Subject: Palletizing cell for end-of-line packing

Hello,

We fit out packing halls for food and parts distributors. Their people still stack cartons by hand, and they can't keep staff for it. We want a palletizing cell with a collaborative robot arm on a lift column, which we would sell under our own name at 40 cells a year. The arm is part of the order, because we don't want to depend on an arm maker for spares.

Cartons weigh up to 20 kg, and the smallest is 300 x 200 mm. They arrive skewed and in mixed sizes, so the cell has to find them itself. It should stack six a minute onto two pallets of 1100 x 1100 x 150 mm, up to 1,700 mm above the floor and into every corner. A pallet truck brings the pallets from the front.

Four packing lines end side by side at 400 mm spacing, with roller tops at 695 mm. The second from the left stops 1.75 m short of the others, and the cell must bridge that gap. The space is 4.2 m wide and 6.2 m deep under a 4.0 m ceiling. Doors between halls are 2.7 m high, and cells do get moved. Some stand on upper floors, so keep the whole below 1,250 kg without pallets.

We have 230 V at 16 A and air at 6 bar. The halls are dry and dusty, at 5 to 40 °C. Loose film and straps catch on anything that hangs from an arm. Our other grippers fit ISO 9409-1-50-4-M6. A stop, a power cut or a broken drive part must drop neither arm nor carton, and if the air fails the carton must be set down.

Build cost should stay under €60,000 a cell, with no more than €25,000 of tooling in all. Our builder has a general machine shop with welding, sheet metal, machining and coating. Foundries, moulders, forges, extruders and electronics assemblers are within a day's drive.

Regards

---

**How far and how high the arm must reach**

The pallets stand left and right of the lift. Guides on the base and an outrigger behind stop each one with its middle 1,010 mm from the centre line. The middle of the farthest 300 x 200 carton is then 1,460 mm aside and 800 mm forward of the arm's first axis, which is 1,665 mm away.

Links of 880 and 750 mm, with the last axis 122 mm ahead of the wrist and 57 mm aside, reach √(1,752² + 57²) = 1,753 mm. At the far corner the wrist can rise or fall about 528 mm from shoulder height, a band of 1,056 mm. The gripper's face has to work from 300 mm, over a first layer 150 high, to 1,700 mm. That is 1,400 mm before any lifting over neighbours, so the lift supplies the rest. Its stroke is 900 mm. With 650 mm from the same top position, the wrist would need 1,637 mm of span on the first layer, and the links give 1,630.

**A tower beside the arm, not a column under it**

At the bottom of its travel the deck is 650 mm above the floor, and the base frame takes 145 of that. A telescopic column would have to fold 900 mm of stroke into 505 mm, which takes three or more nested stages, each with its own play. A fixed tower with a cantilevered platform needs one guided stage. The control cabinet stands in front of it, the arm behind, and the roller table at the rear.

The cantilever costs bending. With the arm stretched away from the tower, J2 holds about 631 N m. The 80 kg of arm and carton add 80 × 9.81 × 0.905 = 710 N m, and the platform about 350. That 1.7 kN m puts about 21 MPa into the 160 x 100 x 6 tower at its cable hole. The guide blocks stand 300 mm apart in two pairs, so each sees about 2.8 kN against a 38.7 kN rating.

**Holding 155 kg when something breaks**

The moving load is about 1,520 N. A toothed belt on a 60 mm pulley would put 46 N m on its holding brake. A 32 x 10 ball screw is turned back by only 1,520 × 0.010 / 2π × 0.9 = 2.2 N m, so a 5 N m brake on the screw's upper end holds the platform even if the motor belt fails. It can't help if the ball nut breaks, so a 15 mm safety nut sits under that nut and runs free in the thread. Its 1.5 turns carry the load at 1,520 / (1.5 × π × 32 × 1) = 10 N/mm² on 1 mm of thread depth. The 750 W servo gives 2.39 N m through a 2:1 belt, hence 2π × 4.78 × 0.9 / 0.010 = 2.7 kN.

Rail bars and bearing pads are ground on the welded tower in one set-up. The carriage plate is a loose piece to which nothing is welded, so its milled seats stay in one plane. The welded platform bolts to it with eight M10 screws and two pins.

**Six joints from three cartridges**

Nothing may hang outside the arm, so every joint is hollow: strain wave reducer, frameless 48 V motor, spring-applied brake, two encoders and a servo board round a cable tube. Three sizes serve six axes.

- **J1 and J2:** the carton alone asks 20 × 9.81 × 1.665 = 327 N m of J2. With the links it is an estimated 576 N m. The motor gives 5.5 × 160 × 0.7 = 616, so the reducer's 586 N m average rating governs. The brake holds 6 × 160 = 960 N m.
- **J3:** an estimated 232 N m, against 3.3 × 120 × 0.7 = 277.
- **J4 to J6:** an estimated 30 N m at J4, against 0.9 × 100 × 0.7 = 63.

These hold with the tool plumb, as cartons are carried. With the tool level at full stretch J2, J3 and J4 see 631, 290 and 71 N m. That is over their ratings and under their peaks of 841, 459 and 107.

**Links at 40 a year**

The upper arm would need a billet of about 80 kg, and its closed hollow could not be milled in one piece. Die-casting tools for five links would break the tooling limit. All five are sand cast in A356 round one core, then machined mainly at their ports. Lids, covers, motor cases and shafts are turned from bar, which needs no tooling.

**Seeing cartons without waiting**

A camera on the wrist would make the arm pause over each carton. Ten seconds a cycle leave little for that. Three fixed 3D cameras look down instead, one over each pallet and one over the table.

They hang at about 3.4 m, above the door height, so their four masts slide 1,200 mm into square posts. Each mast is 80 x 80 slotted profile on acetal guides, with a self-locking hand winch and a clamping lever.

**Gripper**

Thirty-seven foam cells of 20 mm at 0.6 bar of vacuum hold 37 × 314 × 0.06 = 700 N, against 196 N of carton. They lie within 176 mm, so the smallest carton covers them all. The gripper's stem bolts to the ISO 9409-1-50-4-M6 tool flange.

Air tube and leads would lie open between stem and ejector, so a fabric cover with a zip encloses them. Hook-and-loop tape holds it in a seat 2.5 mm deep, so the gripper stays 200 mm wide. Five 8 mm holes let the ejector's air out. Turned over by 210°, J4 would press the cover against the forearm, so the controller ends its travel at 180° that way and at 90° the other.

**Roller table and frames**

The table has four 400 mm lanes, and a one-lane infeed bridges the short line. Rollers at 75 mm pitch keep at least three under a 300 mm carton, even at the infeed's joint. One motor roller drives each lane with 2.4 / 0.025 = 96 N.

Frames are nearly all 60 x 60 tube, sawn, drilled in jigs and welded. Walls are 3 mm under the robot, 2 mm in the other floor frames and 1.5 mm in most of the conveyor, to save mass. Panels, plates and brackets are laser cut, and bent where needed. The cabinet is slotted profile, so it needs no welding jig.

**Cables and air**

Two 48 V cores, a signal lead and an air tube climb inside the tower, pass a drag chain and plug in under the arm's base. From there they run through the hollow joints.

A stop brakes the motors, then cuts the 48 V, and the brakes close. The gripper runs on 24 V that no stop cuts, backed by a battery, and its air valve is open without current. If supply air falls below 5.5 bar, a 5 l receiver gives (5.5 − 4) × 5 = 7.5 l, or 10 s at 45 l/min, to set the carton down.

**Building and servicing it**

Frames come first, then tower, rails and screw, platform, arm, cabinet, table and masts. Each cartridge is built on the bench, pushed into its casting and screwed down by its flange. The closed arm is set on the deck and plugged in through a hand hole below. For service a cartridge comes out whole, the lower bellows opens by a zip, and the bellows' end frames peel off.

**Check against the brief**

- **20 kg into every corner:** to be tested. J2 holds an estimated 576 of 586 N m, a margin of only 2%, so link masses must be weighed, together with the joints' catches that are still to come.
- **Stack to 1,700 mm:** met, with about 330 mm left to lift over neighbours at the far corner.
- **Smallest carton 300 x 200:** met at the gripper, whose cells take 176 of the 200 mm. Not shown on the rollers: at the infeed's joint they stand 93 mm apart, so a carton lying crosswise reaches the next one only 100 − 93 = 7 mm before its middle leaves the last. A lopsided one could tip, so cartons must come lengthwise or the joint needs closer rollers.
- **Pallet truck from the front:** the way in is free, but the way out is missed on the left. A full stack's edge runs 460 mm from the centre line, and the cabinet's stop button reaches 435 + 32 = 467 mm, the selector's key 477. Both must move off that side or be sunk into it.
- **Six a minute; finding skewed cartons:** to be tested.
- **Space 4.2 x 6.2 m:** met, 3.73 x 5.54 m.
- **Ceiling 4.0 m:** met, 3,585 mm.
- **Door 2.7 m:** met, 2,385 mm with masts down. The lift must first go down 600 mm, and two people must crank the rear pair in step. The table and infeed have no castors, so they need a truck.
- **Line height 695 mm, 400 mm spacing:** met, with roller tops drawn at 695 mm and 1,600 / 4 = 400 mm a lane.
- **Joining the four lines:** met in length at the short line, where the infeed and its joint take up 1,743 mm of the 1.75 m. The infeed is 403 mm wide over its skirts, so the lines beside it may be 397 mm wide at most; the buyer must still tell us their width. Met at the two outer lines, which close up to the table: its emergency stops stand 92 mm proud just under roller height, so they sit on its sides and not on its rear.
- **1,250 kg:** to be weighed. The pieces add up to roughly 1,100 kg.
- **230 V, 16 A:** to be tested. The arm's supply can draw 3 kW by itself, so the controller keeps it and the lift drive to 2,900 W together. With 480 / 0.9 = 533 W for the 24 V supply that makes 3,433 W, of 230 × 16 = 3,680. Whether six cartons a minute can be stacked on that must be tried.
- **5 to 40 °C:** to be tested, first at the servo boards.
- **Dust:** to be tested. O-rings seal the arm's lids, bellows cover rails and screw, and the cabinet's fans have filters, whose life has to be found in a hall.
- **No outside cables:** met. They run inside the arm from the base to the tool flange, and under the gripper's cover from stem to ejector.
- **Tool flange:** met. The flange needs 96 mm to cover J6's screws, and at that width other grippers might not fit. Its lower 6.5 mm are therefore turned to a 63 mm rim, and the centring bore is as deep.
- **Nothing drops at a stop, power cut or belt failure; carton set down if air fails:** provided for, to be tested. Missed in a long power cut, when the carton falls once battery or air runs out. Arm, controller and safety circuit need a battery big enough to set it down first, still to be sized.
- **Nothing drops when another drive part breaks:** missed at the arm's joints. The brakes act on the motor side of the reducers, so a broken reducer would let its load fall. J2, J3 and J4 need a catch on the output, for which room must still be found as the links run 1 mm apart. The ball nut has a safety nut under it. J2's spare 10 N m carries only 10 / (9.81 × 1.54) = 0.7 kg at J4, 1.54 m out, so heavier catches need a stronger reducer at J2.
- **€60,000 and €25,000 tooling:** not costed. Sand castings, bar turning, laser-cut sheet and three shared joint sizes serve it. Both sums must be added up from offers before release.
- **Spares without an arm maker:** provided for. Links, covers and shafts are made to drawing, and reducers, motors and brakes are bought singly. The servo boards are drawn only in outline, so their circuits and software have still to be designed.

The arm has no hard stops, and only the controller keeps it clear of the masts. Nor does the cell stop for someone bringing a pallet. Both needs are missed. The safety controller must watch the joints' positions, and laser scanners must stop arm and lift when anyone steps in. It has still to be worked out how the encoders' signals reach the safety controller, how far arm and lift run on after a stop, and from that where the scanners stand and how far they must see.

The model below has neither these nor the joints' catches, the bigger battery and the moved or sunk stop button and selector yet, and the cell can't be released without them.

design.py (build123d, millimetres) builds the pieces and their assembly, and ends with product, the parts list, where each made piece names the folder of its shop programs. Its other words: bodies: what moves as one, the first standing still; joins: how the copies of a body hold; joints: a tree, each at 0 in the pose drawn; stops: copies that meet at the end of a range; couples: gears, screws, belts and cables; cables: drawn only; order: each copy with the way it comes from, and how far; show: about six seconds of the product at work; beside: lies by the product; slings: cloth or cord fast to two bodies; yearly: how many are made in a year; spec: the ratings, loads, sizes and flows of such a product; drives: what moves each axis; tools: tool points with their payload. Part 1 of 7:

FILE: design.py
"""Two-bay palletizing cell: control cabinet, ball screw lift, six-axis cobot, four camera masts and a roller infeed."""

import math
from bisect import bisect
from functools import cache
from itertools import accumulate
from types import SimpleNamespace as Sizes

from build123d import *


# ---------------------------------------------------------------- standard sizes
PITCH = {2.5: 0.45, 3: 0.5, 4: 0.7, 5: 0.8, 6: 1, 8: 1.25, 10: 1.5, 12: 1.75, 16: 2}  # ISO 261 coarse
CLEAR = {2.5: 2.9, 3: 3.4, 4: 4.5, 5: 5.5, 6: 6.6, 8: 9, 10: 11, 12: 13.5, 16: 17.5}  # ISO 273 medium
CAP_HEAD = {2.5: (4.5, 2), 3: (5.5, 2.5), 4: (7, 3), 5: (8.5, 4), 6: (10, 5), 8: (13, 6), 10: (16, 8), 12: (18, 10), 16: (24, 14)}  # ISO 4762 head, key
BUTTON_HEAD = {3: (5.7, 1.65, 2), 4: (7.6, 2.2, 2.5), 5: (9.5, 2.75, 3), 6: (10.5, 3.3, 4), 8: (14, 4.4, 5), 10: (17.5, 5.5, 6)}  # ISO 7380 head, height, key
HEX_NUT = {4: (7, 3.2), 5: (8, 4.7), 6: (10, 5.2), 8: (13, 6.8), 10: (16, 8.4), 12: (18, 10.8), 16: (24, 14.8)}  # ISO 4032 flats, height
WASHER = {6: (6.4, 18, 1.6), 8: (8.4, 24, 2), 12: (13, 37, 3)}  # ISO 7093
CLINCH = {4: (5.4, 7.9, 2), 5: (6.4, 8.7, 2)}  # self-clinching nuts: shank, body, height
KEYS = {16: (5, 3), 20: (6, 3.5)}  # DIN 6885 by shaft: key, depth in the shaft
KEY_LENGTH, LUG = 20, 0.8
SUNK_HEAD = 2.24  # ISO 10642 head over thread
LEAD_IN = 0.4  # chamfer on turned edges
BOND = 0.04  # play in a bonded seat
DIAMOND = Sizes(play=0.04, land=0.15, waist=0.7)  # head of a diamond pin, after DIN 6321 C: play in its hole; width of its two lands and across its waist, in diameters

# ---------------------------------------------------------------- arm
DECK, ARM_SEAT = 1550, 0.5  # top of the deck; depth of the arm's seat, which is ground after welding
ARM_AT = (0, 1490, DECK - ARM_SEAT)  # J1 axis on its seat
J1_ANGLE, J2_ANGLE, FOREARM_DIP = -31, 44.5, 8.5
J2_HEIGHT, UPPER_ARM, FOREARM = 242, 880, 750
J1_FACE, J2_FACE, J3_FACE, J4_FACE = 45, -81, -66, -8  # output faces: above the deck, and aside from the J1 axis
J5_ASIDE, J5_FACE, J6_AHEAD, J6_FACE = 57, 52, 122, 152  # from the J1 plane, the J4 axis, the J4 axis, the J5 axis
PILOT, SEAM = 3, 1  # depth of a link on its output, gap between two links
WALL, UPPER_ARM_WALL = 4.5, 5  # cast walls
GATE = Sizes(d=16, upper_arm=-111.2, forearm=5.5)  # flats on the far flanks, where the gates are cut off
STANDOFF, BOARD, CABLE_PLATE, RING_W, REAR_BEARING_W = 8, 1.6, 1.5, 4, 7
TUBE_BEARING_W, STUB_FLAT = 4, 1  # the cable tube's bearing; depth of the flats under the rotor's set screws
HEAD = Sizes(deep=4, wide=6, high=6.5, gap=0.5)  # an encoder's read head, and its gap to the ring
INPUT_COVER = Sizes(t=3, pilot=1.5, cord=1.5, groove=(1.2, 2.1))  # closes the reducer toward the motor
CARRIER = Sizes(wall=2.5, skirt=5, web=4, pilot=3, land=30, filler=1.5, post=7, head=8, dowel=(2, 10), dowels=(60, 300), screws=100)  # centres brake and board, and cools the bridge
# AMASS XT60 and XT30: section, pitch and holes of the pins, and from the socket's pins the ends of its body, of its nose, of the plug and of the plug's sleeves
XT60 = Sizes(name="XT60", w=15.5, h=8.2, pitch=7.2, hole=2.7, body=(2, 7.7), nose=15.3, plug=23.7, tail=28.5, amps=60, grams=3.5)
XT30 = Sizes(name="XT30", w=10.2, h=5.2, pitch=5, hole=1.9, body=(4, 8.1), nose=14.1, plug=18.2, tail=22, amps=30, grams=1)


def joint_size(**sizes):
    """A joint cartridge, with its stations along the axis, from the output face inward."""
    j = Sizes(**sizes)
    j.back = j.body_end - INPUT_COVER.t
    j.stack0 = j.body_end + j.winding + 4
    j.stack1 = j.stack0 + j.stack
    j.wall0 = j.stack1 + j.winding + 1.5
    j.brake0 = j.wall0 + REAR_BEARING_W + 1
    j.brake1 = j.brake0 + j.brake_w
    j.web, j.board0 = j.brake1 + CARRIER.web, j.brake1 + STANDOFF
    j.plate0 = j.board0 + BOARD + STANDOFF
    j.set_z, j.steady0 = (j.body_end + 2 + j.stack0) / 2, j.stack1 - TUBE_BEARING_W - 3
    j.hub_d, j.brake_seat, j.tube_seat = j.rotor_bore + 6, j.bearing[0] - 1, j.steady[0] + 1
    j.motor_ring, j.output_ring = j.brake_seat + 7, j.tube[0] + 6
    j.motor_head, j.output_head = (ring_d / 2 + HEAD.gap + HEAD.deep / 2 for ring_d in (j.motor_ring, j.output_ring))  # radii of the heads' middles
    return j


# The reducers are the open hollow-shaft units that are sold for robot joints, without input cover and bearing: the cover is made here; stub_end is their length over all
# rated is torque x ratio at 70% or the reducer's average limit; amps is the phase current at peak torque
# Reducer, motor, bearings, brake and board of the three joint sizes; bolt circles are (thread, count, diameter, screw length), the dowel is (diameter, length, angle)
# seal is (outside, width), port (diameter, radius) for the leads; on the board, tail is (hole, pitch) of the incoming cores, outlet and the two signal sockets are (radius, aside)
LARGE = joint_size(name="Large", frame=40, ratio=160, rated=586, peak=841, outside=180, flange=170, flange_t=14, seat=28, ring=14, body=140, body_end=56, out_d=118, bore=46, stub=56, stub_end=79, dowel=(6, 12, 120),
                   flange_bolts=(6, 12, 156, 25), out_bolts=(8, 12, 84, 25), case_bolts=(4, 6, 131, 16), brake_bolts=(4, 3, 64, 25), pad=12, spot=14, set_screw=(4, 10),
                   stator=115, stack=32, winding=5.5, air_gap=87, rotor_bore=72, torque=5.5, amps=50, case=123, bearing=(40, 52), brake_d=92, brake_w=12, brake_nm=6, tube=(28, 2), steady=(30, 37), plate="Large", board_d=96, lead=3.5, lead_hole=3,
                   seal=(70, 8), port=(10, 45), cooled=True, tail=(4.4, 9), socket=XT60, outlet=(29, -19), signal=((36, -15), (41.5, -8)), grams=(3900, 1050, 330, 1140, 450, 480))
MEDIUM = joint_size(name="Medium", frame=32, ratio=120, rated=281, peak=459, outside=136, flange=128, flange_t=12, seat=24, ring=12, body=106, body_end=46, out_d=90, bore=34, stub=42, stub_end=65.5, dowel=(5, 10, 90),
                    flange_bolts=(5, 12, 117, 22), out_bolts=(8, 8, 70, 20), case_bolts=(3, 6, 98, 16), brake_bolts=(4, 3, 64, 25), pad=10, spot=14, set_screw=(3, 8),
                    stator=85, stack=32, winding=5, air_gap=63, rotor_bore=51, torque=3.3, amps=33, case=91, bearing=(30, 42), brake_d=76, brake_w=13, brake_nm=3.5, tube=(22, 1.5), steady=(25, 32), plate="Large", board_d=96, lead=3.5, lead_hole=3,
                    seal=(55, 7), port=(8, 41), cooled=True, tail=(4.4, 9), socket=None, outlet=(33, 0), signal=((36, -15), (41.5, -8)), grams=(1900, 520, 170, 660, 225, 330))
SMALL = joint_size(name="Small", frame=20, ratio=100, rated=64, peak=107, outside=98, flange=90, flange_t=9, seat=18, ring=9, body=76, body_end=34, out_d=58, bore=21, stub=28, stub_end=51.5, dowel=(3, 8, 135),
                   flange_bolts=(3, 8, 83, 16), out_bolts=(4, 8, 42, 16), case_bolts=(2.5, 4, 70.5, 16), brake_bolts=(3, 3, 47, 20), pad=8, spot=8, set_screw=(3, 6),
                   stator=60, stack=18, winding=4, air_gap=43, rotor_bore=33, torque=0.9, amps=10, case=65, bearing=(25, 37), brake_d=55, brake_w=11, brake_nm=1, tube=(16, 1.5), steady=(17, 23), plate="Small", board_d=72, lead=2.5, lead_hole=1.75,
                   seal=(38, 7), port=(6, 29), cooled=False, tail=(2.15, 5), socket=XT30, outlet=(19.5, -13), signal=((26, -10.5), (30.5, -2)), grams=(590, 160, 75, 190, 60, 140))
CASE_FLANGE = 4
PLUG = Sizes(inlet=240, outlet=0, motor=140, phases=18, brake=275, heads=80, inset=9, edge=5, bridge=12.3, transistor=(7, 6, 1.2), high=7, post=3.5)  # angles and places on the servo boards
PHASE_ANGLES = [PLUG.motor + k * PLUG.phases for k in (-1, 0, 1)]
WRIST_LINK = Sizes(aside=47, fuse=(30, 13, 30), plug=(19, 14, 20), nose=8, lead=10)  # fuse holder and in-line plug on the forearm's pad, behind its lid
PAD = Sizes(proud=1.5, cove=8, taper=2.5)  # a pad keeps its thickness out to the wall, with a cove; toward an open side it tapers

# Lids, with the cord of their O-ring and the depth and width of its groove
LARGE_LID = Sizes(name="Large", d=122, opening=102, pcd=112, screws=4, ring=9, cord=2.5, groove=(1.8, 3.4))
SMALL_LID = Sizes(name="Small", d=74, opening=56, pcd=65, screws=3, ring=7, cord=1.5, groove=(1.2, 2.1))
ELBOW_LID = Sizes(name="Elbow", d=50, opening=32, pcd=41, screws=3, ring=7, cord=1.5, groove=(1.2, 2.1))
LID_T, LID_CROWN, LID_SPIGOT = 3, 2, 6

SHOULDER_R, SHOULDER_END, SHOULDER_WAIST, SHOULDER_BLEND = 84, 92, 81, 14
HUB_END, ELBOW_END, FORE_ELBOW_END, FORE_WRIST_END, WRIST_END, WRIST_BACK = -230, -212, 18, -64, 108, 53  # faces that take the lids
FORE_WRIST_R, WRIST_PORT_R = 53, 47
# Link sections: station, outer side, inner side, below, above, fullness
UPPER_ARM_ROWS = [(0, -222, -98, -84, 84, 3.6), (70, -221, -99, -83, 83, 3.6), (150, -214, -103, -73, 73, 3.8), (250, -209, -108, -66, 66, 4),
                  (480, -207, -111, -63, 63, 4), (690, -207, -112, -61, 61, 4), (775, -207, -102, -62, 62, 3.8), (UPPER_ARM, -205, -90, -63, 63, 3.6)]
FOREARM_ROWS = [(0, -65, 14, -63, 63, 3.6), (60, -65, 14, -61, 61, 3.6), (140, -64, 12, -52, 56, 3.6), (240, -63, 9, -49, 53, 3.6),
                (450, -61, 4, -45, 51, 3.6), (570, -60, -1, -43, 49, 3.6), (640, -60, -9, -45, 48, 3.4), (FOREARM, -59, -9, -48, 48, 3.4)]
FOREARM_FACET = Sizes(y=-63, z=17, lean=20, taper=0.45)  # along the top of the outer side: its lower crease at the elbow, and its angles to the upright and to the link
HUB_SEAMS, BLOCK_SEAM, SEAM_DEPTH = (-135, -185), -110, 0.8  # cast V grooves round the upper arm's hub and the wrist block
BLOCK_TOP, BLOCK_HALF = 62, (51, 50)  # wrist block: above the J5 axis; half depth and half width
KEYPAD = Sizes(w=40, top=40, bottom=-138, sunk=1.5, t=3, screws=(33, -129.5), lead_z=-40)
HATCH = Sizes(w=32, top=26, bottom=-70, deep=6.5, boss=41)  # behind the keypad: the plugs of J5 and J6 are reached through it
ARM_FOOT = Sizes(d=220, t=14, pcd=200, screws=6, pocket=160, turn=30, dowel=(8, 20), dowel_angles=(30, 150))
TOOL_FLANGE = Sizes(d=96, t=12, rim=63, pcd=50, recess=31.5, depth=6.5, dowel=(6, 16))  # ISO 9409-1-50-4-M6; depth is that of rim and recess, and above the rim it covers J6's screws
STEM = Sizes(flange=63, t=7, d=26, bore=14, length=60)
GRIPPER = Sizes(d=200, boss=44, top=-53, shoulder=-80, rim=-129, wall=5, rim_w=12, plate=3, foam=6, pcd=188, port=0.7, cell=20, ports=((0, 1), (26, 6), (52, 12), (78, 18)), ejector_r=66)
EJECTOR_ANGLE, SWITCH_ANGLE = 64, 244  # round the stem
GRIPPER_COVER = Sizes(seat=195, hem=-112, brow=-52, top=-30, t=1.5, vent=(8, -71))  # encloses leads, ejector and switch, within the gripper body's outline
HOOD = Sizes(d=76, y=-156, height=86, tip=132, foot=88, room=82)  # cover of the air filter on the deck
AIR_FILTER, PENDANT_LEAD_Z = Sizes(d=44, low=8, stud=12), 24
# The arm's connector, size 10 B, hangs in the base and through the deck
ARM_PLUG = Sizes(z=5, plate=(70, 30, 3), posts=(62, 22), post=25, cutout=(30, 17.5), screws=(41.5, 16), flange=46.5, body=(36.5, 21.5), high=29, nose=15, hood=60, gland=(32, 20), entry=-66, window=(52, 27))

# ---------------------------------------------------------------- base frames
TUBE, FRAME_TOP = 60, 145
TUBE_WALL, LIGHT_WALL, THIN_WALL = 3, 2, 1.5  # under the robot, of the other floor frames, in the conveyors
FRAME_Z, FRAME_LOW = FRAME_TOP - TUBE / 2, FRAME_TOP - TUBE
BASE_W, BASE_SEAM, BASE_D = 870, 466, 1640
BASE_FEET_Y, BASE_CASTOR_X = (90, 655, 1500), 315
CROSS_Y = Sizes(cabinet=410, tower=(510, 870), castors=(120, 1500))
PLINTH = Sizes(x=346, y0=620, y1=1600)
PLINTH_COVER = Sizes(y0=450, t=1.5, high=58, slot=(5, 36), pitch=14, slots=80)
OUTRIGGER = Sizes(x0=140, x1=1860, z=95, foot=1820, bolts=(180, 280), bolt_z=105)
MAST_BASE = Sizes(x=1210, y=2390, w=680, d=1240, feet=(-560, 0, 560), castor=200, bolts=(-120, 120))
SPACER = Sizes(d=30, wall=8, length=70)
SLEEVE = {6: (12, 2.5), 12: (20, 3), 16: (25, 3.5)}  # outside and wall of the sleeves under through bolts
SUNK_SLEEVE = Sizes(d=30, bore=14, head=20, deep=13)  # keeps a bolt's head 1 under the face that stops the pallet
BOSS = {6: (12, 10), 8: (16, 14)}  # outside and length of the tapped bosses in thin walls
BUSH = {12: 6.5, 20: 10, 30: 6, 50: 6.5}  # length of the cable bushes by their hole
FOOT = Sizes(d=60, thread=12, nut=10)
FLOOR_BRACKET = Sizes(x=398, w=66, toe=95, t=5, screw_z=118)
TOW = Sizes(w=70, reach=66, z0=80, z1=155, t=5)
PALLET_GUIDE = Sizes(out=25, t=5, high=40, length=420, ramp=60, y=(750, 1356))  # 3 proud of the pallet sensor
# The pallets stand loose. Pushed home against guides and outrigger they are 1010 from the middle, and the farthest 300 x 200 carton is 1665 from J1.
PALLET = Sizes(size=1100, high=150, corner=60, fork=(88, 355), deck=(18, 134), at=((1120, 1088), (-1085, 1088)))

# ---------------------------------------------------------------- slotted profiles, 40 grid with 8 slots
GRID, SLOT, LIP, SLOT_WIDE, SLOT_DEEP, CORE, CORE_THREAD = 40, 8.2, 4.3, 20, 12.2, 6.8, 20

# ---------------------------------------------------------------- cabinet
CABINET = Sizes(w=BASE_W, d=440, knee=1130, top=1650, lean=9, middle=625, sheet=1.5, flange=30, gap=2)
OPENING = CABINET.w / 2 - 2 * GRID  # half the width between the front posts
RAIL_Z = (FRAME_TOP + GRID / 2, CABINET.middle, CABINET.knee - GRID / 2, CABINET.top - GRID / 2)
SLANT = (CABINET.top - CABINET.knee) / math.cos(math.radians(CABINET.lean))
SETBACK = (CABINET.top - CABINET.knee) * math.tan(math.radians(CABINET.lean))
SIDE_SCREW_Y, TOP_SCREW_Y, REAR_SCREW_X, FLOOR_SCREW_X = (120, 320), (180, 340), (-280, 280), (-220, 220)
KNEE_STRAP = 3
EARTH_AT = Sizes(plate=(205, 880), rear=(150, 1200), side=(CABINET.d / 2, 870), upper=(340, 1500), roof=(250, 330), screen=(300, 120), frame=-150, door=(300, 20), tower=(-45, 290))  # on the doors from their middle
DOOR_STOP = Sizes(x=-332, up=90, t=6, half=22, pitch=24, d=20)
EXHAUST = Sizes(x=-120, z=1440, slots=(30, 2), slot=(4, 90), pitch=(12, 110))  # in the rear panel
DOOR = Sizes(t=2, flange=16, gap=3, hinge_in=58, latch_x=-320, inset=(440, 210, 912), strip=17, seam=2, vent_x=217, vent_z=(278, 495))
HINGE = Sizes(leaf=30, high=50, t=5, knuckle=12, out=6.5, pitch=30)
HANDLE = Sizes(z=1018, pitch=104, out=35)
SCREEN = Sizes(w=500, h=300, t=6, bezel=18, up=238, body=(466, 266, 45))
VENT = Sizes(size=128, out=20, cutout=112, deep=45)
LATCH = Sizes(w=40, h=104, out=6, cutout=(28, 90))
STACK_LIGHT = Sizes(x=-258, y=300, d=56, pole=240, body=69, lens=49, cap=16)
MAIN_SWITCH_AT, CONNECTOR_AT = (385, 1265), (385, 405)  # on the rear panel
CONTROLS = {"Stop button": ("Stop contacts", 260, 1400), "Release button": ("Release contacts", 300, 1310), "Axis selector": ("Selector contacts", 300, 1245)}  # on the left panel: contact block, y, z
AIR_UNIT = Sizes(at=(-325, 1215), base=(84, 42, 8), module=40, ports=(-30, 0, 30), port=12, inside=15)  # outside the rear panel, with its ports through it
RECEIVER = Sizes(x=-55, y=340, d=140, length=360, feet=90, foot=(30, 3), port=12)  # 5 litres, on the rear rail at the knee
MOUNTING_PLATE = Sizes(w=720, t=2, rail_z=980, rail=640, rail_screws=(-280, 0, 280))
UPRIGHT = Sizes(x=(-310, 150, 340), screw_z=(450, 905))  # profiles behind the plate; the first two carry the shelves
SHELF = Sizes(x=sum(UPRIGHT.x[:2]) / 2, w=500, d=270, t=2, lip=(420, 25), cheek=100, tab=34, screw_z=(25, 85), z=(290, 680))
# Units on the plate: x, z, width, height, depth; units on the shelves: shelf, width, height, depth; units on the rail: x, width, depth
PLATE_UNITS = {"Arm supply": (265, 420, 128, 280, 84), "Lift drive": (265, 750, 70, 170, 180), "Brake chopper": (-250, 850, 60, 100, 45), "Braking resistor": (-175, 850, 60, 100, 30), "Mains filter": (-100, 850, 56, 100, 50),
               "Release module": (-30, 850, 60, 100, 60), "Backup supply": (70, 850, 110, 90, 84)}
SHELF_UNITS = {"Robot controller": (0, 440, 250, 220), "Vision computer": (1, 300, 110, 200)}
RAIL_UNITS = {"Breaker": ((-283,), 36, 70), "Contactor": ((-235, -185, -135), 45, 85), "Logic supply": ((-72,), 60, 115), "Safety controller": ((0,), 68, 115), "Pendant interface": ((46,), 20, 70), "Network switch": ((80,), 45, 90),
              "Arm breaker": ((120,), 27, 90), "Conveyor breaker": ((156,), 36, 70), "Terminal strip": ((238,), 120, 45)}

# ---------------------------------------------------------------- lift
STROKE = 900
TOWER = Sizes(w=160, d=100, wall=6, y=585, foot=20, top=1854, lid=8, foot_w=400, bolt_x=160, gusset=10)
TOWER_FACE = TOWER.y + TOWER.d / 2
RAIL_BAR = Sizes(x=75, w=50, t=25, z0=350, z1=1730)
RAIL = Sizes(w=28, h=26, waist=20.5, pitch=80, holes=16, sunk=12)  # profile rail size 30
RUNNER = Sizes(w=60, top=45, gap=6, length=98, pitch=40, thread=10, z=(1340, 1640))
RAIL_ENDS = (RUNNER.z[0] - RUNNER.length / 2 - STROKE, RUNNER.z[1] + RUNNER.length / 2)
RAIL_FACE, BUFFER = TOWER_FACE + RAIL_BAR.t, 40
CARRIAGE = Sizes(w=232, t=19, skim=1, band=(1405, 1556), y=RAIL_FACE + RUNNER.top, z0=1290, z1=1690, spot=(14, 3), cable=18, cable_x=107, cable_z=(1470, 1495), fixture=(60, 40))  # t at the milled seats, above and below the band
BULKHEAD = Sizes(t=20, proud=2, screw_x=(30, 85), screw_z=42, dowel=(8, 24), dowel_x=45)  # the welded platform is bolted to the finished carriage plate through it
HAND_HOLE = Sizes(y=1514, half=(70, 38), cover=(86, 47), t=1.5, screw_x=78)  # under the arm's plug
SCREW = Sizes(d=32, lead=10, y=672, z0=285, z1=1680, journal=25, drive=20, tail=16, nut=50, nut_l=90, flange=(80, 62, 12), pcd=65, catch=15)
NUT_BRACKET = Sizes(w=88, z0=1560, high=50, screw_x=35, screw_z=(12, 38))
BLOCK_PAD = Sizes(w=84, high=40, t=6)  # ground with the rail bars, in one set-up
BEARING_BLOCK = Sizes(w=84, d=62, high=40, bore=52, screw_x=33, screw_z=(9, 31), sunk=9, cover=3, cover_x=20, cover_y=24)
SCREW_BRAKE = Sizes(d=72, high=36, hub=26, hub_z=5, torque=5)  # on the screw's upper end; the load turns the screw with 2.2 N m
FIXED_SEAT, FLOATING_W, FLOAT = 30, 15, 2  # widths of the screw's bearings; the upper one is free by FLOAT each way
FLOATING_SEAT = FLOATING_W + 2 * FLOAT
BELT = Sizes(pitch=5, teeth=(40, 20), centres=139.1, w=15, z=203, back=1.7)  # HTD 5M, 430 long
LIFT_MOTOR = Sizes(size=80, length=175, shaft=16, pilot=70, pcd=90, z=236, stand=6, stand_half=(70, 50), take_up=2)
BELT_GUARD = Sizes(t=1.5, top=298, screw_z=195)
PLATFORM = Sizes(half=178, y0=510, y1=1600, nose=130, deck=10, beam=(60, 120), beam_end=1460, floor=3, band=44, band_gap=3, band_t=1.5)
DECK_BOX = Sizes(t=8, y0=1300, y1=1575, cross=(1410, 1560), window=70)  # ribs that carry the arm's foot into the beams
PLATFORM_LOW = DECK - PLATFORM.deck - PLATFORM.beam[1]
TRAY = Sizes(half=330, y0=744, y1=1600, top=305, t=2, foot=28, tongue=175, front=495, screw_y=(800, 1540))
UPPER_BELLOWS = Sizes(half=180, y0=506, y1=790, fold=24, pleats=26, cap=3)
LOWER_BELLOWS = Sizes(half=165, y0=505, y1=1470, fold=22, pleats=18)
CHAIN_LINK = Sizes(x0=84, w=26, h=23, r=38, fixed=1030, loop=940)
LIMIT = Sizes(size=40, high=26, pitch=28, early=5)  # sensors that see the platform 5 before each buffer, across a gap of 12
LIMIT_Z = (PLATFORM_LOW - PLATFORM.floor - STROKE + LIMIT.early, DECK - LIMIT.early)

# ---------------------------------------------------------------- camera masts
BOOM_POST, PORTAL_POST = (1155, 2075), (1180, 2705)
POST = Sizes(size=160, wall=3, foot=300, foot_t=10, bolts=120, top=1728, plate=6, cap=(-95, 132, 100), gusset=(65, 185, 8), screws=((-60, 90), (110, 80)), buffer_y=55)  # the rope passes 5 outside the cap's edge
CAP_TOP = POST.top + 2 * POST.plate
MAST = Sizes(size=2 * GRID, z0=1400, top=3585, travel=1200, boom=1115, guide=20, play=0.25, stop_buffer=25, lead=26)
SHOE = Sizes(play=1, relief=3, land=36)  # it bears near the post's corners only, clear of the seam and of hollow sides; EN 10219 leaves 152.1 there at least
PULLEY = Sizes(x=97, z=1942, pitch_r=29, d=64, w=18, cheek=5, top=1983, step=1884, rope=5, play=0.5, bush=(16, 2), disc=52)
WINCH = Sizes(z=1257, x=197, flange=135, half=35, core=44, pad=(100, 140, 10), screws=(18, 56))
CLAMP = Sizes(w=70, high=112, t=6, toe=48, gap=0.5, x=GRID / 2, z=88, stud=22, hole=11)
CLAMP_PAD = Sizes(t=6, z0=40, sunk=(8.5, 3), screws=((-CLAMP.x, CLAMP.z), (CLAMP.x, 56)), access=6)  # the mast slides on it, and never on the steel
CORNER = Sizes(long=360, high=195, t=5, brace=28, beam_holes=(20, 180, 340), mast_holes=(105, 175))
CAMERA = Sizes(w=80, deep=62, z0=-225, z1=-80, t=3, cheek=66, cheek_low=-180, screw_y=-40, screw_z=(-105, -160), hood=1.5)
NUT_BAR = (12, 6)

# ---------------------------------------------------------------- conveyor
CONVEYOR = Sizes(w=1600, d=1740, y=2830, top=695, ring_z=598, lanes=4, end_legs=(-470, -160, 160, 470), side_legs=(-400, 450), cross=(-290, 290), tie_y=2480, spine=100)
SKIRT = Sizes(t=1.5, low=565, top=680, stop=706, stop_t=3)  # cartons pass 15 above the skirts, and the front one stops them
LANE = CONVEYOR.w / CONVEYOR.lanes
LANE_BAR = Sizes(x=189, t=4, notch=11.3)  # a pair for each lane
ROLLER = Sizes(d=50, pitch=75, count=23, half=185, hexagon=11, axle=14, collar=18, tip=198.5, play=0.5, lead_room=20, lead_x=-172)
AXLE_CLAMP = Sizes(t=10, half=18, low=18, high=16, gap=1, screw=11, thread=9)  # squeezes a motor roller's hexagon with 7 kN, which holds 25 N m
ROUND_BELT = Sizes(d=6, root=36, groove=7, x=(150, 170))  # from roller to roller, by turns in the two grooves
ROLLER_Z = CONVEYOR.top - ROLLER.d / 2
INFEED = Sizes(x=-LANE / 2, w=LANE, gap=3, bolts=(-100, 100))  # one lane behind the table
JUNCTION_BOX = Sizes(y=820, z=642, screws=(-24, 24), low=55, deep=40)
STATION = Sizes(size=68, deep=53, screws=(27, 20), gland=20, cabinet=(320, 1450), table_y=600, table_z=653)  # emergency stops behind the cabinet and on the table's sides, where no line ends


# ---------------------------------------------------------------- lofted bodies
def section(x, y0, y1, z0, z1, n, mid, slope, side):
    """The outline across X at x: y0 to y1 wide at height mid, z0 to z1 high. n: 2 an ellipse, 3 full, 6 nearly square; (above, below) if they differ. Both halves lean in from mid by slope, the draft."""
    y, half, edges = (y0 + y1) / 2, (y1 - y0) / 2, []
    for high, power in zip((z1 - mid, z0 - mid), n if isinstance(n, tuple) else (n, n)):
        if abs(high) < 1e-6:
            edges.append(Edge.make_line((x, y1, mid), (x, y0, mid)))
            continue
        lean = min(slope * abs(high), 0.6 * half)
        turns = [k * math.pi / 400 for k in range(401)]
        rise = [abs(math.sin(t)) ** (2 / power) if 0 < k < 400 else 0 for k, t in enumerate(turns)]
        fine = [Vector(x, y + (half - lean * r) * math.copysign(abs(math.cos(t)) ** (2 / power), math.cos(t)), mid + high * r) for t, r in zip(turns, rise)]
        run = [0, *accumulate((b - a).length for a, b in zip(fine, fine[1:]))]
        spots = [(bisect(run, s := run[-1] * k / 12) - 1, s) for k in range(1, 12)]
        points = [fine[0], *(fine[i] + (fine[i + 1] - fine[i]) * ((s - run[i]) / (run[i + 1] - run[i])) for i, s in spots), fine[-1]]
        ways = [Vector(0, -lean, way * high).normalized() * (run[-1] / 12) for way in (1, -1)]
        edges.append(Edge.make_spline(points, ways, parameters=list(range(13)), scale=False))
    return Wire([edges[side < 0], Edge.make_line((x, y0, mid), (x, y1, mid))] if side else edges)


def rounded(s, depth, how):
    """Rows that close the end s over depth: a "dome", a barrel about "y" or "z" (which narrows at its tip, for draft), or "flat" with an edge of that radius."""
    x, y0, y1, z0, z1, n, mid = s
    y, out = (y0 + y1) / 2, []
    for f in (0.12, 0.2, 0.3, 0.4, 0.5, 0.6, 0.7, 0.8, 0.87, 0.93, 0.97, 0.99, 1):
        fy, fz = {"dome": (f, f), "y": (1, f), "z": (f, 1 - (1 - f) ** 4 * 1.3), "flat": (1, 1)}[how]
        edge = abs(depth) * (1 - f) * (how == "flat")
        out.append((x + depth * (1 - math.sqrt(1 - f * f)), y + (y0 - y) * fy + edge, y + (y1 - y) * fy - edge, mid + (z0 - mid) * fz + edge, mid + (z1 - mid) * fz - edge, n, mid))
    return out


def even(rows):
    """Rows at even steps, on curves that pass through the given ones and never overshoot them: a loft through uneven sections bulges."""
    flat = [(*r[:5], *(r[5] if isinstance(r[5], tuple) else (r[5], r[5])), r[6]) for r in rows]
    steps = [math.hypot(b[0] - a[0], max(abs(v - u) for u, v in zip(a[1:5], b[1:5]))) for a, b in zip(flat, flat[1:])]
    rates = [[(v - u) / h for u, v in zip(a, b)] for a, b, h in zip(flat, flat[1:], steps)]
    slopes = [rates[0], *([2 * p * q / (p + q) if p * q > 0 else 0 for p, q in zip(a, b)] for a, b in zip(rates, rates[1:])), rates[-1]]
    out, count = [], min(max(round(sum(steps) / 15), 20), 40)
    for i in range(count):
        s, k = i * sum(steps) / (count - 1), 0
        while k < len(steps) - 1 and s > steps[k]:
            s, k = s - steps[k], k + 1
        t, h = s / steps[k], steps[k]
        r = [(1 + 2 * t) * (1 - t) ** 2 * a + t * (1 - t) ** 2 * h * p + t * t * (3 - 2 * t) * b + t * t * (t - 1) * h * q for a, b, p, q in zip(flat[k], flat[k + 1], slopes[k], slopes[k + 1])]
        out.append((*r[:5], (r[5], r[6]), r[7]))
    return out


def laid(rows, wall, start, end, past):
    rows = [(*r[:5], r[5] if len(r) > 5 else 2.5, r[6] if len(r) > 6 else (r[3] + r[4]) / 2) for r in rows]
    if wall:
        slope = lambda k, i: (rows[min(k + 1, len(rows) - 1)][i] - rows[max(k - 1, 0)][i]) / (rows[min(k + 1, len(rows) - 1)][0] - rows[max(k - 1, 0)][0])
        rows = [(r[0], *(r[i] + wall * math.hypot(1, slope(k, i)) * (1 if i % 2 else -1) for i in range(1, 5)), *r[5:]) for k, r in enumerate(rows)]
    for way, how in ((1, start), (-1, end)):
        first, rest = (rows[0], rows[1:]) if way > 0 else (rows[-1], rows[-2::-1])
        first = (first[0] + way * (wall if how else -past * bool(wall)), *first[1:])
        rows = ((rounded(first, way * max(how[0] - wall, 1), how[1]) if how else [first]) + rest)[::way]
    return even(rows)


def body(rows, wall=0.0, start=None, end=None, side=0, past=1.0, draft=1.5, at=Plane.XY):
    """A smooth solid along X through rows (x, y0, y1, z0, z1, n, mid); n and mid may be left off; mid = z0 (a flat bottom) is for solid bodies with square or dome ends only.
    start, end: (depth, "dome", "y", "z" or "flat") closes that end inside the first or last x, round or with an edge radius, and the next row lies further in than depth; None cuts it square and leaves it open.
    With wall: the room inside, which runs past an open end. side: 1 or -1 gives only what lies above or below mid; a room then reaches 1 past it, so that a half shell is the one less the other. at: where X, Y and Z lie."""
    rows = [(*r[:6], r[6] - side * bool(wall)) for r in laid(rows, wall, start, end, past)]
    near = [(rows[max(k - 1, 0)], rows[min(k + 1, len(rows) - 1)]) for k in range(len(rows))]
    steep = [min(math.hypot(1, max(abs(b[1] - a[1]), abs(b[2] - a[2])) / (b[0] - a[0])), 4) for a, b in near]
    return Solid.make_loft([at * section(*r, math.tan(math.radians(draft)) * s, side) for r, s in zip(rows, steep)])


# ---------------------------------------------------------------- features that many pieces share
ON_FLOOR = (Align.CENTER, Align.CENTER, Align.MIN)
UP, DOWN, LEFT, RIGHT, FRONT, BACK = (0, 0, 1), (0, 0, -1), (-1, 0, 0), (1, 0, 0), (0, -1, 0), (0, 1, 0)


def facing(point, way, x=None):
    """A place at point whose z runs along way."""
    return Plane(origin=point, z_dir=way, x_dir=x or (RIGHT if abs(way[0]) < 0.9 else BACK)).location


def circle(d, count, z=0, start=0):
    """Points on a bolt circle."""
    turns = [math.radians(start + 360 * k / count) for k in range(count)]
    return [(d / 2 * math.cos(t), d / 2 * math.sin(t), z) for t in turns]


def polar(r, angle, z):
    return circle(2 * r, 1, z, angle)[0]


def bolt_circle(bolts, z=0, start=None):
    """Points of a (thread, count, diameter, length) circle, which straddles the x axis."""
    return circle(bolts[2], bolts[1], z, 180 / bolts[1] if start is None else start)


def output_dowel(j, z=0):
    """Clocks a link on a reducer's output; with the flange's dowel it fixes the joint's zero."""
    return circle(j.out_d - 2 * j.dowel[0], 1, z, j.dowel[2])


def flange_dowel(j, z=0):
    return circle(j.flange_bolts[2], 1, z, j.dowel[2])


def outline(*points):
    """A closed outline through (x, y) or (x, y, corner radius)."""
    with BuildSketch() as sketch:
        with BuildLine():
            Polyline(*[p[:2] for p in points], close=True)
        make_face()
        for p in points:
            if len(p) > 2:
                fillet(sketch.vertices().sort_by_distance((p[0], p[1], 0))[0], p[2])
    return sketch.sketch


def turned(*points, edge=0):
    """A half section of (radius, z) or (radius, z, corner radius), revolved about z; edge chamfers its square outside corners."""
    before, after = points[-1:] + points[:-1], points[1:] + points[:1]
    sense = math.copysign(1, sum(p[0] * q[1] - q[0] * p[1] for p, q in zip(points, after)))
    corners = []
    for a, p, b in zip(before, points, after):
        u, v = Vector(a[0] - p[0], a[1] - p[1]), Vector(b[0] - p[0], b[1] - p[1])
        square = len(p) == 2 and p[0] > 0 and abs(u.dot(v)) < 1e-6 and sense * v.cross(u).Z > 0 and min(u.length, v.length) > 2.4 * edge
        corners += [(p[0] + w.X * edge / w.length, p[1] + w.Y * edge / w.length) for w in (u, v)] if edge and square else [p]
    with BuildPart() as part:
        with BuildSketch(Plane.XZ):
            add(outline(*corners))
        revolve(axis=Axis.Z)
    return part.part


def ring(inside, outside, z0, z1, edge=0):
    return turned((inside / 2, z0), (outside / 2, z0), (outside / 2, z1), (inside / 2, z1), edge=edge)


def block(x0, x1, y0, y1, z0, z1):
    return Solid.make_box(abs(x1 - x0), abs(y1 - y0), abs(z1 - z0), Plane((min(x0, x1), min(y0, y1), min(z0, z1))))


def drills(d, points, way, depth):
    """Holes of diameter d from the points along way."""
    return [Solid.make_cylinder(d / 2, depth, Plane(origin=p, z_dir=way)) for p in points]


def drill(d, points, way, depth):
    """Cuts holes in the piece that is being built."""
    add(drills(d, points, way, depth), mode=Mode.SUBTRACT)


def countersink(m, points, way, depth):
    """Cuts holes for ISO 10642 screws."""
    head = SUNK_HEAD * m / 2
    add([Solid.make_cone(head, CLEAR[m] / 2, head - CLEAR[m] / 2, Plane(origin=p, z_dir=way)) for p in points], mode=Mode.SUBTRACT)
    drill(CLEAR[m], points, way, depth)


def tap_blind(m, points, way, depth):
    """Cuts blind threads, with the tap drill three pitches deeper."""
    drill(m, points, way, depth)
    drill(round(m - PITCH[m], 1), points, way, depth + 3 * PITCH[m])


def threads(m, points, way, depth, male=False):
    """Threads of a bought unit."""
    return [{"male": male, "d": m, "pitch": PITCH[m], "from": list(p), "to": list(Vector(p) + Vector(way) * depth)} for p in points]


def with_socket(blank, key, top, depth):
    with BuildPart() as screw:
        add(blank)
        with BuildSketch(Plane.XY.offset(top)):
            RegularPolygon(key / 2, 6, major_radius=False)
        extrude(amount=-depth, mode=Mode.SUBTRACT)
    return screw.part


def make_cap_screw(m, length):
    head, key = CAP_HEAD[m]
    return with_socket(turned((0, -length), (m / 2, -length), (m / 2, 0), (head / 2, 0), (head / 2, m), (0, m)), key, m, 0.55 * m)


def make_button_screw(m, length):
    head, high, key = BUTTON_HEAD[m]
    return with_socket(turned((0, -length), (m / 2, -length), (m / 2, 0), (head / 2, 0), (head / 2, 0.3 * high), (0.25 * head, high), (0, high)), key, high, 0.6 * high)


def make_sunk_screw(m, length):
    head = SUNK_HEAD * m / 2
    return with_socket(turned((0, -length), (m / 2, -length), (m / 2, m / 2 - head), (head, 0), (0, 0)), BUTTON_HEAD[m][2], 0, 0.4 * m)


def make_set_screw(m, length):
    return with_socket(turned((0, -length), (0.38 * m, -length), (m / 2, 0.12 * m - length), (m / 2, 0), (0, 0)), m / 2, 0, m / 2)


def washer(m):
    bore, outside, t = WASHER[m]
    return ring(bore, outside, 0, t)


def make_m6_washer():
    return washer(6)


def make_m8_washer():
    return washer(8)


def make_m12_washer():
    return washer(12)


def diamond_pin(d, length):
    """Its lower half is pressed in. Its head bears toward +y and -y only, so its hole may lie 0.13 off along x"""
    r, land, waist = (d - DIAMOND.play) / 2, DIAMOND.land * d / 2, DIAMOND.waist * d / 2
    with BuildPart() as pin:
        add(turned((0, 0), (d / 2, 0), (d / 2, length / 2), (r, length / 2), (r, length), (0, length), edge=LEAD_IN))
        with BuildSketch(Plane.XY.offset(length / 2)):
            Circle(d)
            add(outline((waist, 0), (land, d / 2), (-land, d / 2), (-waist, 0), (-land, -d / 2), (land, -d / 2)), mode=Mode.SUBTRACT)
        extrude(amount=length / 2, mode=Mode.SUBTRACT)
    return pin.part


def clinch_nut(m):
    shank, body_, high = CLINCH[m]
    return turned((m / 2, -0.9), (shank / 2, -0.9), (shank / 2, 0), (body_ / 2, 0), (body_ / 2, high), (m / 2, high))


def make_clinch_nut_m4():
    return clinch_nut(4)


def make_clinch_nut_m5():
    return clinch_nut(5)


def make_earth_stud():
    return turned((0, 0), (2.5, 0), (2.5, 11.4), (1.9, 12), (0, 12))


def earth_lug(m, outside):
    with BuildPart() as lug:
        add(ring(m + 0.3, outside, 0, LUG))
        add(block(4, 18, -2.5, 2.5, 0, LUG))
        add(block(10, 18, -2.5, 2.5, LUG, 5))  # crimp
    return lug.part


def make_earth_lug():
    return earth_lug(5, 10)


def make_frame_earth_lug():
    return earth_lug(6, 14)


def key_outline(shaft):
    with BuildSketch() as sketch:
        SlotOverall(KEY_LENGTH, KEYS[shaft][0], rotation=90)
    return sketch.sketch


def key(shaft):
    """As it lies in a shaft along z, on its +y side."""
    size, depth = KEYS[shaft]
    return prism(key_outline(shaft), Plane.XZ.offset(depth - size - shaft / 2), size)


def make_motor_key():
    return key(LIFT_MOTOR.shaft)


def make_screw_key():
    return key(SCREW.drive)


def cable_bush(d):
    return turned((d / 2 - 1.5, -BUSH[d]), (d / 2, -BUSH[d]), (d / 2, 0), (d / 2 + 1.5, 0), (d / 2 + 1.5, 1.5), (d / 2 - 1.5, 1.5))


def make_cable_bush_12():
    return cable_bush(12)


def make_cable_bush_20():
    return cable_bush(20)


def make_cable_bush_30():
    return cable_bush(30)


def make_cable_bush_50():
    return cable_bush(50)


def make_nut(m):
    with BuildPart() as nut:
        with BuildSketch():
            RegularPolygon(HEX_NUT[m][0] / 2, 6, major_radius=False)
            Circle(m / 2, mode=Mode.SUBTRACT)
        extrude(amount=HEX_NUT[m][1])
    return nut.part


# ---------------------------------------------------------------- joint cartridges
def reducer_housing(j):
    """Its back is open; the gear set inside is drawn solid"""
    front, mouth, gears = j.seat - j.flange_t, (j.stator + BOND) / 2, j.back - LID_SPIGOT - 1
    with BuildPart() as housing:
        add(turned((j.out_d / 2 + 0.1, PILOT + SEAM), (j.body / 2, PILOT + SEAM), (j.body / 2, front), (j.flange / 2, front), (j.flange / 2, j.seat), (j.body / 2, j.seat), (j.body / 2, j.back),
                   (mouth, j.back), (mouth, gears), (j.stub / 2 + 0.1, gears), (j.stub / 2 + 0.1, front + 0.1), (j.out_d / 2 + 0.1, front + 0.1), edge=LEAD_IN))
        drill(CLEAR[j.flange_bolts[0]], bolt_circle(j.flange_bolts), UP, j.seat)
        drill(j.dowel[0], flange_dowel(j, j.seat), DOWN, j.dowel[1] / 2)
        drill(j.case_bolts[0], bolt_circle(j.case_bolts, j.back), DOWN, 10)
    return housing.part


def output_thread(j):
    return j.out_bolts[3] - j.pad + 0.8


def reducer_output(j):
    with BuildPart() as output:
        add(ring(j.tube_seat + BOND, j.out_d, 0, j.seat - j.flange_t, LEAD_IN))
        drill(j.dowel[0], output_dowel(j), UP, j.dowel[1] / 2 + 1)
        drill(j.out_bolts[0], bolt_circle(j.out_bolts), UP, output_thread(j))
    return output.part


def wave_generator(j):
    with BuildPart() as generator:
        add(ring(j.bore, j.stub, j.seat - j.flange_t + 0.1, j.stub_end, LEAD_IN))
        with Locations((0, 0, j.set_z)):
            with PolarLocations(j.stub / 2, 2, 0, 180):  # flats for the set screws
                Box(2 * STUB_FLAT, j.stub, j.set_screw[0] + 1, mode=Mode.SUBTRACT)
    return generator.part


def input_cover(j):
    """The grease wall: an O-ring seals it in the reducer's back and a shaft seal on the wave generator; its rear pilot centres the motor case."""
    c, pilot, tip, rim = INPUT_COVER, j.stator / 2, j.back - LID_SPIGOT, j.body / 2 - 0.3
    low, high = (j.back - (LID_SPIGOT + s * c.groove[1]) / 2 for s in (1, -1))
    with BuildPart() as cover:
        add(turned((j.seal[0] / 2, tip), (pilot, tip), (pilot, low), (pilot - c.groove[0], low), (pilot - c.groove[0], high), (pilot, high), (pilot, j.back), (rim, j.back), (rim, j.body_end), (pilot, j.body_end),
                   (pilot, j.body_end + c.pilot), (j.stub / 2 + 2, j.body_end + c.pilot), (j.stub / 2 + 2, tip + j.seal[1]), (j.seal[0] / 2, tip + j.seal[1]), edge=LEAD_IN))
        drill(CLEAR[j.case_bolts[0]], bolt_circle(j.case_bolts, j.back), UP, c.t)
    return cover.part


def cover_o_ring(j):
    return o_ring(Sizes(opening=j.stator, cord=INPUT_COVER.cord))


def shaft_seal(j):
    """DIN 3760 A, with its lip toward the grease; it goes over the stub's flats on a fitting sleeve."""
    r, out, w = j.stub / 2, j.seal[0] / 2, j.seal[1]
    return turned((out - 1.5, 0), (out, 0), (out, w), (r + 1, w), (r, 2), (r + 0.8, 1), (r + 2.2, 1), (r + 2.2, w - 1.5), (out - 1.5, w - 1.5))


def joint_dowel(j):
    """The pilot centres the joint, so the dowel only clocks it."""
    return diamond_pin(*j.dowel[:2])


def stator(j):
    with BuildPart() as part:
        add(ring(j.air_gap, j.stator, j.stack0, j.stack1))
        add(ring(j.air_gap + 2, j.stator - 6, j.stack0 - j.winding, j.stack1 + j.winding, 1))  # potted end windings
    return part.part


def rotor(j):
    return ring(j.rotor_bore, j.air_gap - 1.2, j.stack0, j.stack1)


def rotor_shaft(j):
    bore, (seat, journal, hub) = j.tube[0] / 2 + 1.5, ((d - BOND) / 2 for d in (j.rotor_bore, j.bearing[0], j.brake_seat))
    steady, steady1 = (j.steady[1] + BOND) / 2, j.steady0 + TUBE_BEARING_W
    with BuildPart() as shaft:
        add(turned((j.stub / 2 + 0.01, j.body_end + 2), (j.hub_d / 2, j.body_end + 2), (j.hub_d / 2, j.stack0), (seat, j.stack0), (seat, j.stack1), (journal + 1.5, j.stack1), (journal + 1.5, j.wall0),
                   (journal, j.wall0), (journal, j.brake0), (hub, j.brake0), (hub, j.brake1), (j.brake_seat / 2 - 0.5, j.brake1), (j.brake_seat / 2 - 0.5, j.brake1 + RING_W + 2),
                   (bore, j.brake1 + RING_W + 2), (bore, steady1 + 1), (steady - 1, steady1 + 1), (steady - 1, steady1), (steady, steady1), (steady, j.steady0), (j.stub / 2 - 1.5, j.steady0),
                   (j.stub / 2 - 1.5, j.stub_end), (j.stub / 2 + 0.01, j.stub_end), edge=LEAD_IN))
        for way in (RIGHT, BACK):
            drill(j.set_screw[0], [(0, 0, j.set_z)], way, j.hub_d)
    return shaft.part


def brake_screws(j, z):
    return bolt_circle(j.brake_bolts, z, CARRIER.screws)


def motor_case(j):
    bore, seat = (j.stator + BOND) / 2, (j.bearing[1] + BOND) / 2
    with BuildPart() as case:
        add(turned((bore, j.body_end), (j.body / 2 - 0.3, j.body_end), (j.body / 2 - 0.3, j.body_end + CASE_FLANGE), (j.case / 2, j.body_end + CASE_FLANGE), (j.case / 2, j.brake0), (seat - 1.5, j.brake0),
                   (seat - 1.5, j.wall0 + REAR_BEARING_W), (seat, j.wall0 + REAR_BEARING_W), (seat, j.wall0), (bore - 2, j.wall0), (bore - 2, j.stack1), (bore, j.stack1), edge=LEAD_IN))
        drill(CLEAR[j.case_bolts[0]], bolt_circle(j.case_bolts, j.body_end), UP, CASE_FLANGE)
        drill(j.brake_bolts[0], brake_screws(j, j.wall0), UP, j.brake0 - j.wall0)
        drill(j.lead, [circle(j.brake_d + j.lead, 1, j.stack1, angle)[0] for angle in PHASE_ANGLES], UP, j.brake0 - j.stack1)
    return case.part

def bearing_ring(bore, outside, width, outer):
    """One ring of a ball bearing; the balls are not drawn."""
    middle = (bore + outside) / 2
    return ring(middle + 0.1, outside, 0, width, 0.3) if outer else ring(bore, middle - 0.1, 0, width, 0.3)


def brake_body(j):
    with BuildPart() as brake:
        add(ring(j.brake_seat + 8.2, j.brake_d, j.brake0, j.brake1, LEAD_IN))
        drill(CLEAR[j.brake_bolts[0]], brake_screws(j, j.brake0), UP, j.brake_w)
        drill(3, bolt_circle(j.brake_bolts, j.brake1), DOWN, 6)
    return brake.part


def brake_hub(j):
    return ring(j.brake_seat, j.brake_seat + 8, j.brake0 + 0.5, j.brake1 - 0.5, LEAD_IN)


CARRIER_AT = Rot(0, 0, PLUG.motor - 90)  # its land lies toward its own +y


def board_dowels(j, z=0):
    return [polar(j.board_d / 2 - PLUG.edge, angle, z) for angle in CARRIER.dowels]


def on_carrier(points):
    return [tuple((CARRIER_AT.inverse() * Pos(p)).position) for p in points]


def lead_ports(j, z):
    return on_carrier([polar(j.port[1], angle, z) for angle in (*PHASE_ANGLES, PLUG.brake)])


def carrier_blank(j):
    c, fit, recess, bore = CARRIER, (j.case + BOND) / 2, (j.brake_d + BOND) / 2, j.motor_ring / 2 + 1
    out, low, step, top = j.case / 2 + c.wall, j.brake0 - c.skirt, j.brake1 - c.pilot, j.board0 - c.filler if j.cooled else j.web
    return turned((fit, low), (out, low), (out, top), (bore, top), (bore, j.brake1), (recess, j.brake1), (recess, step), (fit, step), edge=LEAD_IN)


def head_window(j):
    return on_carrier([polar(j.motor_head, PLUG.heads, j.web)])


def board_carrier(j):
    """Its skirt fits over the motor case, with heat paste; its recess centres the brake within 0.06 and its dowels the board within 0.1. Its land takes the bridge's heat."""
    c = CARRIER
    with BuildPart() as carrier:
        add(carrier_blank(j))
        if j.cooled:  # room for the parts under the board
            add(block(-j.case, j.case, -j.case, c.land, j.web, j.board0), mode=Mode.SUBTRACT)
        countersink(j.brake_bolts[0], on_carrier(brake_screws(j, j.web)), DOWN, c.web)
        drill(c.post, on_carrier(bolt_circle(j.brake_bolts, j.web)), DOWN, c.web)
        drill(c.head, head_window(j), DOWN, c.web)
        drill(c.dowel[0], on_carrier(board_dowels(j, j.web)), DOWN, c.web + c.pilot)
        drill(j.port[0], lead_ports(j, j.board0), DOWN, STANDOFF + c.pilot)
    return carrier.part


def gap_filler(j):
    """It is dispensed on the land and cures under the board, which it does not bend; the transistors lie in it."""
    r = j.board_d / 2 - 1
    with BuildPart() as filler:
        with BuildSketch():
            Circle(r)
            add(rectangle(-r, r, CARRIER.land, r + 1), mode=Mode.INTERSECT)
            with Locations(*lead_ports(j, 0)):
                Circle(j.port[0] / 2, mode=Mode.SUBTRACT)
        extrude(amount=CARRIER.filler)
        with Locations((0, 0, CARRIER.filler - PLUG.transistor[2])):
            with PolarLocations(j.board_d / 2 - PLUG.bridge, 3, 90 - PLUG.phases, 2 * PLUG.phases, endpoint=True):
                Box(*PLUG.transistor, align=ON_FLOOR, mode=Mode.SUBTRACT)
    return filler.part


def make_board_dowel():
    return ring(0, CARRIER.dowel[0], 0, CARRIER.dowel[1], 0.3)


def motor_encoder_ring(j):
    return ring(j.brake_seat - 1 + BOND, j.motor_ring, j.brake1, j.brake1 + RING_W)


def output_encoder_ring(j):
    return ring(j.tube[0] + BOND, j.output_ring, j.board0 + BOARD + 1, j.board0 + BOARD + 1 + RING_W)


def make_encoder_head():
    with BuildPart() as head:
        Box(HEAD.deep, HEAD.wide, HEAD.high, align=ON_FLOOR)
    return head.part


def tube_end(j):
    return j.board0 + BOARD + 1 + RING_W


def cable_tube(j):
    """Bonded in the output, with its shoulder on a bearing in the rotor shaft, so that the encoder ring on its end runs true."""
    bore, journal, steady1 = j.tube[0] / 2 - j.tube[1], (j.steady[0] - BOND) / 2, j.steady0 + TUBE_BEARING_W
    return turned((bore, 0), (j.tube_seat / 2, 0), (j.tube_seat / 2, j.steady0), (journal, j.steady0), (journal, steady1), (j.tube[0] / 2, steady1), (j.tube[0] / 2, tube_end(j)), (bore, tube_end(j)), edge=LEAD_IN)


def tail_pads(j):
    """Where the plus and the minus core of the joint's own lead are soldered in."""
    return [tuple((Rot(0, 0, PLUG.inlet) * Pos(j.board_d / 2 - PLUG.inset, s * j.tail[1] / 2)).position) for s in (1, -1)]


def outlet_pads(j):
    """The socket's pins; a board without a socket has the lead to the wrist soldered in here."""
    pitch = j.socket.pitch if j.socket else SMALL.tail[1]
    return [tuple((Rot(0, 0, PLUG.outlet) * Pos(j.outlet) * Rot(0, 0, 0 if j.socket else 90) * Pos(s * pitch / 2, 0)).position) for s in (1, -1)]


def servo_board(j):
    with BuildPart() as board:
        with BuildSketch():
            Circle(j.board_d / 2)
            Circle(j.tube[0] / 2 + 1, mode=Mode.SUBTRACT)
            with Locations(*bolt_circle(j.brake_bolts)):
                Circle(PLUG.post / 2, mode=Mode.SUBTRACT)
            with Locations(*board_dowels(j)):
                Circle((CARRIER.dowel[0] + 0.05) / 2, mode=Mode.SUBTRACT)
            with Locations(*tail_pads(j)):
                Circle(j.tail[0] / 2, mode=Mode.SUBTRACT)
            with Locations(*outlet_pads(j)):
                Circle((j.socket.hole if j.socket else SMALL.tail[0]) / 2, mode=Mode.SUBTRACT)
            with PolarLocations(j.board_d / 2 - PLUG.edge, 3, PLUG.motor - PLUG.phases, 2 * PLUG.phases, endpoint=True):
                Circle(j.lead_hole / 2, mode=Mode.SUBTRACT)
        extrude(amount=BOARD)
    return board.part


def plug_nose(x):
    return block(1 - x.w / 2, x.w / 2 - 1, x.body[1], x.nose, 0.8, x.h - 0.8)


def bus_socket(x):
    with BuildPart() as socket:
        add(block(-x.w / 2, x.w / 2, *x.body, 0, x.h))
        add(plug_nose(x))
        add([block(s * x.pitch / 2 - 1, s * x.pitch / 2 + 1, -1, x.body[0], 0, x.h / 2 + 1) for s in (-1, 1)])  # pins
    return socket.part


def bus_plug(x):
    with BuildPart() as plug:
        add(block(-x.w / 2, x.w / 2, x.body[1], x.plug, 0.1, x.h))
        add(plug_nose(x), mode=Mode.SUBTRACT)
        add(drills(x.h - 2, [(s * x.pitch / 2, x.plug, x.h / 2) for s in (-1, 1)], BACK, x.tail - x.plug))
    return plug.part


def make_xt60_socket():
    return bus_socket(XT60)


def make_xt60_plug():
    return bus_plug(XT60)


def make_xt30_socket():
    return bus_socket(XT30)


def make_xt30_plug():
    return bus_plug(XT30)


def make_fuse_holder():
    long, wide, high = WRIST_LINK.fuse
    with BuildPart() as holder:
        Box(long, wide, high / 2, align=ON_FLOOR)
        Box(long - 6, wide - 2, high, align=ON_FLOOR)  # cap over the blade fuse
    return holder.part


def wrist_nose():
    _, wide, high = WRIST_LINK.plug
    return block(-WRIST_LINK.nose, 0, 2 - wide / 2, wide / 2 - 2, 3, high - 2)


def make_wrist_socket():
    long, wide, high = WRIST_LINK.plug
    with BuildPart() as socket:
        add(block(-long, 0, -wide / 2, wide / 2, 0, high))
        add(wrist_nose(), mode=Mode.SUBTRACT)
    return socket.part


def make_wrist_plug():
    long, wide, high = WRIST_LINK.plug
    with BuildPart() as plug:
        add(block(0, long - WRIST_LINK.nose, -wide / 2, wide / 2, 2, high))
        add(wrist_nose())
    return plug.part


def cable_plate(j):
    reach = j.brake_bolts[2] / 2
    with BuildPart() as plate:
        with BuildSketch():
            Circle(j.tube[0] / 2 + 6)
            with PolarLocations(reach / 2, 3, 60):
                SlotCenterToCenter(reach, 9)
            Circle(j.tube[0] / 2 + 1, mode=Mode.SUBTRACT)
            with Locations(*bolt_circle(j.brake_bolts)):
                Circle(CLEAR[3] / 2, mode=Mode.SUBTRACT)
        extrude(amount=CABLE_PLATE)
    return plate.part


def make_standoff():
    with BuildPart() as standoff:
        with BuildSketch():
            RegularPolygon(2.75, 6, major_radius=False)
        extrude(amount=STANDOFF)
        add(drills(3, [(0, 0, 0)], DOWN, 5))
        drill(3, [(0, 0, STANDOFF)], DOWN, 6)
    return standoff.part
